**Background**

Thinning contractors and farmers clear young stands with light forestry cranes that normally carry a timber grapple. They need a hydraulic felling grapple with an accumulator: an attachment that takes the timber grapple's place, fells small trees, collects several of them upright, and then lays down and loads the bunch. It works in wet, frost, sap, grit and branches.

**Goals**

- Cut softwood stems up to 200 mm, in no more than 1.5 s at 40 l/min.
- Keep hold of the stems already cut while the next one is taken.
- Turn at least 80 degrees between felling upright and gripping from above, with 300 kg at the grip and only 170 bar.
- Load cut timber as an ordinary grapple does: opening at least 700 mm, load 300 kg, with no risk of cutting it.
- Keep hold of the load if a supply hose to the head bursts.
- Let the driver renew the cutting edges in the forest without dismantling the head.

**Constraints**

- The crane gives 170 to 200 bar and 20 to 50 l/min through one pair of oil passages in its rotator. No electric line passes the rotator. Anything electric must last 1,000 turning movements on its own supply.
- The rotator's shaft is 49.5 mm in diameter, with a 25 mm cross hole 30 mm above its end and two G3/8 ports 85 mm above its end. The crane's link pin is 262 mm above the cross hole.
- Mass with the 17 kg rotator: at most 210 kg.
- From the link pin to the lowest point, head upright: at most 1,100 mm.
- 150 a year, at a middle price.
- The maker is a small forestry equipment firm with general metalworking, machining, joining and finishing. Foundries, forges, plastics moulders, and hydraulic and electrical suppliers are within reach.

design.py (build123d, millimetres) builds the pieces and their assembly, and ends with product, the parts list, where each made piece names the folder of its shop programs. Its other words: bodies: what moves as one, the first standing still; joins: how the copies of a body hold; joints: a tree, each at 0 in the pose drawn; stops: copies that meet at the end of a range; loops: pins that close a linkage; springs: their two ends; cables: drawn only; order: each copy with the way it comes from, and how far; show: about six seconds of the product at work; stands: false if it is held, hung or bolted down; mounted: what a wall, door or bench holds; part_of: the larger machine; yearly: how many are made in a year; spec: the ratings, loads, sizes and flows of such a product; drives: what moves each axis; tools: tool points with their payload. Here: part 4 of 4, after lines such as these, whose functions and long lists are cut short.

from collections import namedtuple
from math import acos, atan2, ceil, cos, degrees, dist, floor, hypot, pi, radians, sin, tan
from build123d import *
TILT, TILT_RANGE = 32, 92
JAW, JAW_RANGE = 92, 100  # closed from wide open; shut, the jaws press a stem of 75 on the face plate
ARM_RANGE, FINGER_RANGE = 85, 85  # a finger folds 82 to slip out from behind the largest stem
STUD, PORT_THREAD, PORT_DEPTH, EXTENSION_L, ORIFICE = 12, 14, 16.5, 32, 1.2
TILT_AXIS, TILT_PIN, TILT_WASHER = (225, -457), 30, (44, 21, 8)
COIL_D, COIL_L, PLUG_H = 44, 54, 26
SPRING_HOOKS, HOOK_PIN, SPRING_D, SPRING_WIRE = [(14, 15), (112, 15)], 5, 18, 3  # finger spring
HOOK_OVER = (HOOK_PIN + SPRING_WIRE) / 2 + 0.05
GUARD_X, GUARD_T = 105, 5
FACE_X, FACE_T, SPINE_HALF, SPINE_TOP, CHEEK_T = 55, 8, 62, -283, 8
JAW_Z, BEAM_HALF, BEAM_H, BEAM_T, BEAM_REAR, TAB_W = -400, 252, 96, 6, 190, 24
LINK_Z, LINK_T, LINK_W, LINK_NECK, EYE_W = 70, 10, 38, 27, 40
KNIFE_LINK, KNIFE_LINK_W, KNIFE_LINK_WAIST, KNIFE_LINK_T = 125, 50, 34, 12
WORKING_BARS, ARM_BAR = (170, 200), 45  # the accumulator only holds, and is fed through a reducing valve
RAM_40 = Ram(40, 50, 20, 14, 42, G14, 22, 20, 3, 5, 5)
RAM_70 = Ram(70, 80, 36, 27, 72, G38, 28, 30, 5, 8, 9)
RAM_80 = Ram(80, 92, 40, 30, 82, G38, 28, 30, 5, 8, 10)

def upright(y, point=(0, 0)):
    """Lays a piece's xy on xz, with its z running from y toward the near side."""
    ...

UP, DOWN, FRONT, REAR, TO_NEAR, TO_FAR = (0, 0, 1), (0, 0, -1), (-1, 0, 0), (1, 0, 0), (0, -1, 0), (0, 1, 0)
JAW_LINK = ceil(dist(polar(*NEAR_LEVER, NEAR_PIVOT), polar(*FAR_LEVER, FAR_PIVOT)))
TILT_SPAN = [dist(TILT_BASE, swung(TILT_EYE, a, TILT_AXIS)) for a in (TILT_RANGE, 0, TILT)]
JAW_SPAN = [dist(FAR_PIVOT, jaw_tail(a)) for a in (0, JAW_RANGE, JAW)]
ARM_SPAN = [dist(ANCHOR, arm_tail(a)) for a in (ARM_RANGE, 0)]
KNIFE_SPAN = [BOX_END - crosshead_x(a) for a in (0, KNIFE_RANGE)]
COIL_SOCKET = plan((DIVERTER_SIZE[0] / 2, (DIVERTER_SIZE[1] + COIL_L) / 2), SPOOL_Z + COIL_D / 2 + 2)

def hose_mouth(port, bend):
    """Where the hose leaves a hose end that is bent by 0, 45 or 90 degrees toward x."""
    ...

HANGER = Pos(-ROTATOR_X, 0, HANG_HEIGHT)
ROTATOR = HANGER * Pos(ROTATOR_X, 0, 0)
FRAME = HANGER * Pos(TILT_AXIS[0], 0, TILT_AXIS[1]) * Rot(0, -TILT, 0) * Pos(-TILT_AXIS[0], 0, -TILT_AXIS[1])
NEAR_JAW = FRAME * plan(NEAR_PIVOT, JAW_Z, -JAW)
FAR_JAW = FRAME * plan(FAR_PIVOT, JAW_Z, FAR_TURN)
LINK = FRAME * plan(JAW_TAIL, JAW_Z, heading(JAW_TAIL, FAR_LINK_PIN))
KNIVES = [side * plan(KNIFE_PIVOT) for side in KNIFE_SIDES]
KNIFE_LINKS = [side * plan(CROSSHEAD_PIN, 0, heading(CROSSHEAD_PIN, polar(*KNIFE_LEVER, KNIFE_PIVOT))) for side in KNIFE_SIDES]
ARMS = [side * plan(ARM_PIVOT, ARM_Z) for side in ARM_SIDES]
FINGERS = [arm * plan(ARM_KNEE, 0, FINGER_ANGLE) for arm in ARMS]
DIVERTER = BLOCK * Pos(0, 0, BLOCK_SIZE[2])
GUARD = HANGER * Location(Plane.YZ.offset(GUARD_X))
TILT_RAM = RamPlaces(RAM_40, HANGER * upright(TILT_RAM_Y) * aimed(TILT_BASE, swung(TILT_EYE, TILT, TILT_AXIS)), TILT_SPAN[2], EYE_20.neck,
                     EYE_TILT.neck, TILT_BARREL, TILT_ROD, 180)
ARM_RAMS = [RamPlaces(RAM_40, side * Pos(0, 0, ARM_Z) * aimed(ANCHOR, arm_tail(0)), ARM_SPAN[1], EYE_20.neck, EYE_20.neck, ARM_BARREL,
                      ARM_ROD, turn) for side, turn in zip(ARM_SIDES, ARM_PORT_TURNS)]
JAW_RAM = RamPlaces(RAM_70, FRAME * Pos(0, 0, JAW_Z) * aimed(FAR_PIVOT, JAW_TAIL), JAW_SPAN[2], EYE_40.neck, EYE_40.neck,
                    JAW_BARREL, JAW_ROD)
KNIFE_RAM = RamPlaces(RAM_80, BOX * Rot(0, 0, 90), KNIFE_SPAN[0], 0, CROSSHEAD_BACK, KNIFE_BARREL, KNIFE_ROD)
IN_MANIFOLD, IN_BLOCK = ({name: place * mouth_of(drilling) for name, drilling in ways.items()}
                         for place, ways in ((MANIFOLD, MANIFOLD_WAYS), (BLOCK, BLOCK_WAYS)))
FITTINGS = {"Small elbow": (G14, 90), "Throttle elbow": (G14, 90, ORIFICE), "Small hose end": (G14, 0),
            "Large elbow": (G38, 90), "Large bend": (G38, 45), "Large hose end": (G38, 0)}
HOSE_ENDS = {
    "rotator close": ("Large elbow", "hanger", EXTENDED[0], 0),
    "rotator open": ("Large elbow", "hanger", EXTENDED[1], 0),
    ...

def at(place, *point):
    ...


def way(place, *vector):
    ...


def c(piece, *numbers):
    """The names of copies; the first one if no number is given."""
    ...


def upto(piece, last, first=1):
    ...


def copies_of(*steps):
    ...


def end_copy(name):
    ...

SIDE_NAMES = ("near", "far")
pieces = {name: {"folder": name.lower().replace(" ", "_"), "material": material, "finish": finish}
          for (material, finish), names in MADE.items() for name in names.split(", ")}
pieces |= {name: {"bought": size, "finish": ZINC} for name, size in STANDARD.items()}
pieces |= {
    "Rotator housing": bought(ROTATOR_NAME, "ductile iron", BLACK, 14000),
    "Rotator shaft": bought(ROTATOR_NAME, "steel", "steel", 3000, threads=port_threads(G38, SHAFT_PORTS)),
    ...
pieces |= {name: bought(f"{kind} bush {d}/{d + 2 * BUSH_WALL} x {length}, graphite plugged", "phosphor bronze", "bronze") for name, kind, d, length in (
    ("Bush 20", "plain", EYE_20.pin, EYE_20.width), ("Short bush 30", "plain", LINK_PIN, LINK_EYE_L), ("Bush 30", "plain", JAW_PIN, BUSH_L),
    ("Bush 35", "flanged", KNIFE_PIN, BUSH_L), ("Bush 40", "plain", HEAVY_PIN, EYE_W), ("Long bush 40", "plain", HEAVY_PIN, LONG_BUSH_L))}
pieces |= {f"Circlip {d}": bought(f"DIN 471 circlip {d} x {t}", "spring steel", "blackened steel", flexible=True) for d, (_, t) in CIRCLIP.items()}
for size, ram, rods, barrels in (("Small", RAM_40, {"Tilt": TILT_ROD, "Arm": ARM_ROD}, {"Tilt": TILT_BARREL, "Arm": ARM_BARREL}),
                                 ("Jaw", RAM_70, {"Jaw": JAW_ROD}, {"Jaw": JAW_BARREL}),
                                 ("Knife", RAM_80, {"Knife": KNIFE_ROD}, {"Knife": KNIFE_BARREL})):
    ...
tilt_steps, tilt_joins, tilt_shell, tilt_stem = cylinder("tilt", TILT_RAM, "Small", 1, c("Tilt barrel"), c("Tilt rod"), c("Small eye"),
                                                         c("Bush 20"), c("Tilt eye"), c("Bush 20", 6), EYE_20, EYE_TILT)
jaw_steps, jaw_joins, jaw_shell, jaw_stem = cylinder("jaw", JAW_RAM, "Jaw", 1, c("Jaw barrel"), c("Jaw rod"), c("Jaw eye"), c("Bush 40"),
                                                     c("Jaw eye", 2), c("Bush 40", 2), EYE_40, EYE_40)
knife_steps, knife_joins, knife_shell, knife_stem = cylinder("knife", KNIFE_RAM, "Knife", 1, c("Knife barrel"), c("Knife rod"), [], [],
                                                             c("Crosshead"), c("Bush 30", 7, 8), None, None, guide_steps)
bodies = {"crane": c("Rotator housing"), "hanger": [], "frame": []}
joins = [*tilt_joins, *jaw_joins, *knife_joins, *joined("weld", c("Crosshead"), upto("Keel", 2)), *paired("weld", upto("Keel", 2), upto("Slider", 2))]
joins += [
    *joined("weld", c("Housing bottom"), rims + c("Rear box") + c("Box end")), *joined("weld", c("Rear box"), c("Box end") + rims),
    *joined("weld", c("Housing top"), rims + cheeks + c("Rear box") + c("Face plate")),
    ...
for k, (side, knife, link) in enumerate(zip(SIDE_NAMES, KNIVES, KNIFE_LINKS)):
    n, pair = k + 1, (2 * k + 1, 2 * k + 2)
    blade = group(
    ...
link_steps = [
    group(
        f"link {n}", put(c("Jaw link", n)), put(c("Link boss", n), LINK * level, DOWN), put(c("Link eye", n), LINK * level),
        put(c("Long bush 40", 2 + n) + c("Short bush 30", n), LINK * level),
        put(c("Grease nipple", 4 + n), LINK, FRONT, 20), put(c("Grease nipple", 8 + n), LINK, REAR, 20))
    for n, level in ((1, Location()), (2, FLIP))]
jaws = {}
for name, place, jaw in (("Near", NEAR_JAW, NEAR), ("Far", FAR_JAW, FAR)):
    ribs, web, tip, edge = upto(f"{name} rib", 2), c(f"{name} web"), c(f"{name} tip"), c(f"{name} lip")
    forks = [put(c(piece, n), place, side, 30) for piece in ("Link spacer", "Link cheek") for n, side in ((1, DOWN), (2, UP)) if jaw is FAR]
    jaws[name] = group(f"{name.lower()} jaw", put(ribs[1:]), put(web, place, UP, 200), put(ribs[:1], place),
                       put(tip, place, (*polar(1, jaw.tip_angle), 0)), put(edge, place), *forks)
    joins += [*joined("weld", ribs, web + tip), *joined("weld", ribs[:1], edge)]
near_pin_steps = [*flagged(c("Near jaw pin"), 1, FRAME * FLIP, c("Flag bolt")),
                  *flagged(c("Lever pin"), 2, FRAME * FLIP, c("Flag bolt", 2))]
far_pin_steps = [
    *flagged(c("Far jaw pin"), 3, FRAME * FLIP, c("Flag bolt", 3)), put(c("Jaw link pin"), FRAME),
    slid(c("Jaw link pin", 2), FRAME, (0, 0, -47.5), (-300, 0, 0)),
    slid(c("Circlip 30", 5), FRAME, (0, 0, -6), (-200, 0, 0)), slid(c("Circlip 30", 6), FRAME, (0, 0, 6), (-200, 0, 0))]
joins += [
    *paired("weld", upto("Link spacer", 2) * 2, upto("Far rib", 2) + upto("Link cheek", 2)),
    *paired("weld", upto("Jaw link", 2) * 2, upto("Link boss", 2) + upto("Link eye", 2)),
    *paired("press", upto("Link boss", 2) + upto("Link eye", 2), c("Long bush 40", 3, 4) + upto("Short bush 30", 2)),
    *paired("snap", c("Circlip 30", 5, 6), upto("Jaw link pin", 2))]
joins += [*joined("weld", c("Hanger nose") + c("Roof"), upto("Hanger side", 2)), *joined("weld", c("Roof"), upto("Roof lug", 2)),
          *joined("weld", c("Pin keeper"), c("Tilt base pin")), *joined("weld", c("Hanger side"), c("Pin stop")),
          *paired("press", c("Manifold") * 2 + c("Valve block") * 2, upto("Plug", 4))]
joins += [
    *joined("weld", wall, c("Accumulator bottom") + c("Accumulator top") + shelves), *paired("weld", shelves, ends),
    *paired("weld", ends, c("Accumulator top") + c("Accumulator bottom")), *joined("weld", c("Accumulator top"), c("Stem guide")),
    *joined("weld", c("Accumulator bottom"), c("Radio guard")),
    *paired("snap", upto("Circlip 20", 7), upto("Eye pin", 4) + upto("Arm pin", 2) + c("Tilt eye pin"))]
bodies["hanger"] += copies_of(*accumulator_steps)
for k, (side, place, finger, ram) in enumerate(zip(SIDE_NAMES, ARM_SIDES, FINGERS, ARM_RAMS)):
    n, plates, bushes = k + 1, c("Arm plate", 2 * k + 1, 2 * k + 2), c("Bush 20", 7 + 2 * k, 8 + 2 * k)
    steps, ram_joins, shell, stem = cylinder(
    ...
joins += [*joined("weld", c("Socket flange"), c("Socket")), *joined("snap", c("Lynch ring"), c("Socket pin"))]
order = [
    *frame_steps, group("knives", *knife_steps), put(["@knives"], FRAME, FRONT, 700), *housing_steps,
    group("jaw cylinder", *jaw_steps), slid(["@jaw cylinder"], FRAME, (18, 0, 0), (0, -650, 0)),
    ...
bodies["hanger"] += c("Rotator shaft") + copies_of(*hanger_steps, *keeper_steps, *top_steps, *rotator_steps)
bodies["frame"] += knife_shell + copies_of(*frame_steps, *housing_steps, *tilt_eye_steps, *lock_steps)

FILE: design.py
bodies |= {
    "tilt barrel": tilt_shell, "tilt rod": tilt_stem, "knife rod": knife_stem,
    "jaw barrel": jaw_shell, "jaw rod": jaw_stem, "upper link": copies_of(link_steps[0]),
    "lower link": copies_of(link_steps[1]),
    "near jaw": copies_of(jaws["Near"], *near_pin_steps), "far jaw": copies_of(jaws["Far"], *far_pin_steps),
}
for name, (_, body, *_) in HOSE_ENDS.items():
    if end_copy(name)[0] not in bodies[body]:
        bodies[body] += end_copy(name)


# Joints: each cylinder but the knives' swings on its base pin, and its rod's eye closes a loop
def hinge(name, on, moves, place, axis=UP, **more):
    return {"name": name, "type": "hinge", "on": on, "moves": moves, "at": at(place), "axis": way(place, *axis), **more}


def stroke(name, on, moves, ram, spans, now):
    return {"name": name, "type": "slide", "on": on, "moves": moves, "at": at(ram.gland), "axis": way(ram.gland, *UP),
            "range": [min(spans) - now, max(spans) - now]}


def loop(a, b, place, axis=UP):
    return {"between": [a, b], "at": at(place), "axis": way(place, *axis)}


joints = [
    hinge("rotator", "crane", "hanger", ROTATOR * Pos(0, 0, 160)),
    hinge("tilt", "hanger", "frame", HANGER * upright(0, TILT_AXIS), range=[-TILT, TILT_RANGE - TILT]),
    hinge("tilt barrel", "hanger", "tilt barrel", TILT_RAM.pin, TO_FAR),
    stroke("tilt stroke", "tilt barrel", "tilt rod", TILT_RAM, TILT_SPAN, TILT_SPAN[2]),
    hinge("near jaw", "frame", "near jaw", NEAR_JAW, range=[JAW - JAW_RANGE, JAW]),
    hinge("far jaw", "frame", "far jaw", FAR_JAW),
    hinge("upper link", "near jaw", "upper link", LINK * Pos(0, 0, LINK_Z)),
    hinge("lower link", "near jaw", "lower link", LINK * Pos(0, 0, -LINK_Z)),
    hinge("jaw barrel", "far jaw", "jaw barrel", JAW_RAM.pin, TO_FAR),
    stroke("jaw stroke", "jaw barrel", "jaw rod", JAW_RAM, JAW_SPAN, JAW_SPAN[2]),
    stroke("knife stroke", "frame", "knife rod", KNIFE_RAM, KNIFE_SPAN, KNIFE_SPAN[0]),
]
loops = [loop("tilt rod", "frame", TILT_RAM.rod_pin, TO_FAR), loop("jaw rod", "near jaw", JAW_RAM.rod_pin, TO_FAR)]
loops += [loop(f"{name} link", "far jaw", LINK * Pos(JAW_LINK, 0, z)) for name, z in (("upper", LINK_Z), ("lower", -LINK_Z))]
for side, knife, link, arm, finger, ram in zip(SIDE_NAMES, KNIVES, KNIFE_LINKS, ARMS, FINGERS, ARM_RAMS):
    joints += [
        hinge(f"{side} knife", "frame", f"{side} knife", knife),
        hinge(f"{side} knife link", "knife rod", f"{side} knife link", link),
        hinge(f"{side} arm", "hanger", f"{side} arm", arm, range=[0, ARM_RANGE]),
        hinge(f"{side} arm barrel", "hanger", f"{side} arm barrel", ram.pin, TO_FAR),
        stroke(f"{side} arm stroke", f"{side} arm barrel", f"{side} arm rod", ram, ARM_SPAN, ARM_SPAN[1]),
        hinge(f"{side} finger", f"{side} arm", f"{side} finger", finger, range=[-FINGER_RANGE, 0], after={f"{side} arm": ARM_RANGE}),
    ]
    loops += [loop(f"{side} knife link", f"{side} knife", link * Pos(KNIFE_LINK, 0, 0)), loop(f"{side} arm rod", f"{side} arm", ram.rod_pin, TO_FAR)]


# Hoses
def hose(d, finish, start, *rest):
    """start and the last of rest: (body, place), with the hose leaving along z. Between them the corners (body, place, x, y, z), each rounded as widely as its neighbours allow."""
    *corners, end = rest
    points = [Vector(at(start[1])), *(Vector(at(*corner[1:])) for corner in corners), Vector(at(end[1]))]
    ways = [Vector(way(start[1], *UP)), *((b - a).normalized() for a, b in zip(points[1:-2], points[2:-1])), -Vector(way(end[1], *UP))]
    shares = [tan(radians(a.get_angle(b)) / 2) for a, b in zip(ways, ways[1:])]
    between = [a + (b - a) * (u / (u + v)) for a, b, u, v in zip(points[1:], points[2:], shares, shares[1:])]
    bodies = [start[0], *(corner[0] for corner in corners[:-1]), end[0]]
    return {"d": d, "finish": finish, "through": [[body, list(point), list(along)]
                                                  for body, point, along in zip(bodies, [points[0], *between, points[-1]], ways)]}


def on(body, *corners):
    return [(body, {"hanger": HANGER, "frame": FRAME}[body], *corner) for corner in corners]


def mouth(name):
    piece, body, port, turn = HOSE_ENDS[name]
    return body, port * Rot(0, 0, turn) * hose_mouth(*FITTINGS[piece][:2])


RUBBER, SLEEVE = "black rubber", "#a81c28 plastic"
DN6, DN8, DN10, SPIRAL = 11, 14, 16, 4  # outside diameters of compact high-flex hose, 280 bar, which bends to R50; its guard

# Oil: the crane gives 170 to 200 bar and 20 to 50 l/min through the rotator's two passages; centring its valve stops every axis.
# Close line: the jaws grip, and the jaw holding valve (260 bar) keeps their oil in, even if a feed hose bursts.
#   From 100 bar the arm sequence valve opens the accumulator; from 120 bar the knife sequence valve lets the knives cut,
#   unless the lock valve is shut for loading.
# Open line: the knives withdraw, and the accumulator closes through the reducer, at ARM_BAR; the arm holding valve (100 bar) keeps it shut.
#   Only when both have ended does the line reach 140 bar; then the jaw sequence valve pilots the jaw holding valve, and opens the jaws.
# Energised, the diverter sends both lines to the tilt cylinder instead. Its shock valves let the head give way at 210 bar,
#   and the orifice in the cylinder's base sets how fast the head tilts down.
# A bunch is laid down by gripping it, tilting it out of the open accumulator, and opening the jaws.
# 12 V rail: battery, 2 Ah, 5 A fuse in the receiver -> two-core lead -> receiver's output -> two-core lead -> solenoid, 2.5 A.
cables = [
    hose(DN10 + SPIRAL, RUBBER, mouth("rotator close"),
         *on("hanger", (310, -75, 90), (359, 51, 63), (320, 126, -30), (515, 155, -75), (396, 174, -196), (266, 188, -140), (285, 69, -120)),
         mouth("diverter close")),
    hose(DN10 + SPIRAL, RUBBER, mouth("rotator open"),
         *on("hanger", (297, 79, 100), (345, 136, -2), (478, 62, -6), (580, 191, -202), (459, 129, -325), (393, 96, -211), (316, 136, -171)),
         mouth("diverter open")),
    # The two sleeved hoses hang free across the tilt joint, with slack to curve round the spine when the head is upright
    hose(DN10, SLEEVE, mouth("block close"), *on("frame", (256, 100, -319), (231, 1, -433)), mouth("manifold close")),
    hose(DN10, SLEEVE, mouth("block open"), *on("frame", (230, 121, -334), (226, -1, -446)), mouth("manifold open")),
    hose(DN8, RUBBER, mouth("jaw base"), *on("frame", (214, 39, -400), (352, 62, -482)), mouth("manifold jaw base")),
    hose(DN8, RUBBER, mouth("jaw rod"), *on("frame", (325, -60, -399), (364, -62, -443), (397, -64, -480)), mouth("manifold jaw rod")),
    hose(DN8, RUBBER, mouth("manifold knife base"), *on("frame", (392, -80, -535), (360, -122, -537)), mouth("lock in")),
    hose(DN8, RUBBER, mouth("lock out"), *on("frame", (335, -1, -542), (341, 90, -536), (442, 95, -560)), mouth("knife base")),
    hose(DN8, RUBBER, mouth("manifold knife rod"), *on("frame", (503, 80, -489), (586, 83, -711)), mouth("knife rod")),
    hose(DN6, RUBBER, mouth("tilt base"), *on("hanger", (265, -13, -66), (211, 12, -67)), mouth("diverter tilt base")),
    hose(DN6, RUBBER, mouth("tilt rod"), *on("hanger", (194, -106, -180), (186, -137, -67)), mouth("diverter tilt rod")),
    hose(DN6, RUBBER, mouth("near arm base"),
         *on("hanger", (109, 68, -101), (179, 107, -27), (244, 118, -43), (278, 87, -119)),
         mouth("block near arm base")),
    hose(DN6, RUBBER, mouth("far arm base"), *on("hanger", (93, -82, 0), (131, -68, -56)), mouth("block far arm base")),
    hose(DN6, RUBBER, mouth("near arm rod"), *on("hanger", (167, 27, -35), (232, 41, -55), (237, 43, -109)), mouth("block near arm rod")),
    hose(DN6, RUBBER, mouth("far arm rod"), *on("hanger", (196, -26, -35), (223, -42, -94), (239, -52, -130)), mouth("block far arm rod")),
    hose(6, RUBBER, ("hanger", GUARD * Pos(195, -215, GUARD_T + 45)), *on("hanger", (181, 195, -215), (177, 195, -173)),
         ("hanger", GUARD * Pos(195, -170, GUARD_T + 28))),
    hose(6, RUBBER, ("hanger", GUARD * Pos(175, -160, GUARD_T + 28)),
         *on("hanger", (200, 175, -160), (222, 175, -62), (222, 84, -62), (195, 84, -40), (165, 84, -40)),
         ("hanger", DIVERTER * COIL_SOCKET * Pos(0, 0, PLUG_H))),
]


def drive(joint, name, n, ram, speed, bars=WORKING_BARS):
    """Rated: the rod side at the lower pressure. Peak: the full bore at the higher."""
    rod_side, full = pi * (ram.bore**2 - ram.rod**2) / 4, pi * ram.bore**2 / 4
    return {"joint": joint, "by": c(f"{name} barrel", n) + c(f"{name} rod", n),
            "rated": round(bars[0] * rod_side / 10), "peak": round(bars[1] * full / 10), "speed": speed}


def arms(stroke_mm):
    return {f"{side} arm stroke": stroke_mm for side in SIDE_NAMES}


def oil(inlet, outlet):
    """A passage between two ports, from just beyond the stud in each."""
    return {"of": "oil", "bar": BAR, "in": at(inlet, 0, 0, -STUD - 1), "out": at(outlet, 0, 0, -STUD - 1), "bore": 5}


BAR = WORKING_BARS[1]
JAWS_DOWN, UPRIGHT = (span - TILT_SPAN[2] for span in TILT_SPAN[:2])
JAWS_OPEN, ARMS_OPEN, KNIVES_SHUT = JAW_SPAN[0] - JAW_SPAN[2], ARM_SPAN[0] - ARM_SPAN[1], KNIFE_SPAN[1] - KNIFE_SPAN[0]
product = {
    "name": "Hydraulic felling grapple with accumulator",
    "yearly": 150,
    "pieces": pieces,
    "bodies": bodies,
    "joins": joins,
    "joints": joints,
    "loops": loops,
    "stops": [
        {"joint": "tilt stroke", "at": UPRIGHT, "between": ["Stop bar-1", "Hanger nose-1"]},
        {"joint": "knife stroke", "at": 0, "between": ["Knife piston-1", "Knife base-1"]},
        {"joint": "knife stroke", "at": KNIVES_SHUT, "between": ["Knife piston-1", "Knife gland-1"]},
        *({"joint": f"{side} finger", "at": 0, "between": [f"Finger-{n}", f"Finger stop-{n}"]} for n, side in enumerate(SIDE_NAMES, 1))],
    "springs": [
        {"copy": f"Finger spring-{n}", "from": [f"{side} arm", at(finger, SPRING_HOOKS[0][0] - HOOK_OVER, SPRING_HOOKS[0][1])], "to": [f"{side} finger", at(finger, SPRING_HOOKS[1][0] + HOOK_OVER, SPRING_HOOKS[1][1])]}
        for n, (side, finger) in enumerate(zip(SIDE_NAMES, FINGERS), 1)],
    "drives": [
        {"joint": "rotator", "by": ["Rotator housing-1", "Rotator shaft-1"], "rated": 700, "peak": 700, "speed": 150},
        drive("tilt stroke", "Tilt", 1, RAM_40, 90),
        drive("jaw stroke", "Jaw", 1, RAM_70, 175),
        drive("knife stroke", "Knife", 1, RAM_80, 130),
        *(drive(f"{side} arm stroke", "Arm", n, RAM_40, 215, (ARM_BAR, ARM_BAR)) for n, side in enumerate(SIDE_NAMES, 1)),
    ],
    "tools": [{"on": "Face plate-1", "at": at(FRAME, FACE_X - 100, 0, JAW_Z), "payload_kg": 300}],
    "cables": cables,
    "order": order,
    "show": [
        {"move": {"tilt stroke": UPRIGHT, "jaw stroke": JAWS_OPEN, "rotator": 40}, "seconds": 1},
        {"move": {"jaw stroke": JAWS_OPEN / 6}, "seconds": 0.8},
        {"move": {"knife stroke": KNIVES_SHUT, **arms(ARMS_OPEN)}, "seconds": 1.1},
        {"move": {"knife stroke": 0, **arms(0)}, "seconds": 0.9},
        {"move": {"jaw stroke": JAWS_OPEN / 2}, "seconds": 0.4},
        {"move": {"jaw stroke": JAWS_OPEN / 6, **arms(ARMS_OPEN)}, "seconds": 0.6},
        {"move": {"tilt stroke": JAWS_DOWN, "rotator": -50}, "seconds": 1.6},
        {"move": {"jaw stroke": JAWS_OPEN, **arms(0)}, "seconds": 0.8},
        {"move": {"tilt stroke": 0, "jaw stroke": 0, "rotator": 0}, "seconds": 1},
    ],
    "stands": False,
    "mounted": ["Rotator housing-1"],
    "part_of": "forestry crane",
    "spec": {
        "grams": 172000,
        "volts": 12,
        "loads": [{"in": copy, "bar": BAR} for copy in c("Tilt barrel") + upto("Arm barrel", 2) + c("Jaw barrel") + c("Knife barrel")],
        "flows": [
            oil(IN_BLOCK["close in"], IN_BLOCK["close"]), oil(IN_BLOCK["open in"], IN_BLOCK["open"]),
            oil(IN_BLOCK["near arm base"], IN_BLOCK["far arm base"]), oil(IN_MANIFOLD["open"], IN_MANIFOLD["knife rod"]),
        ],
    },
}
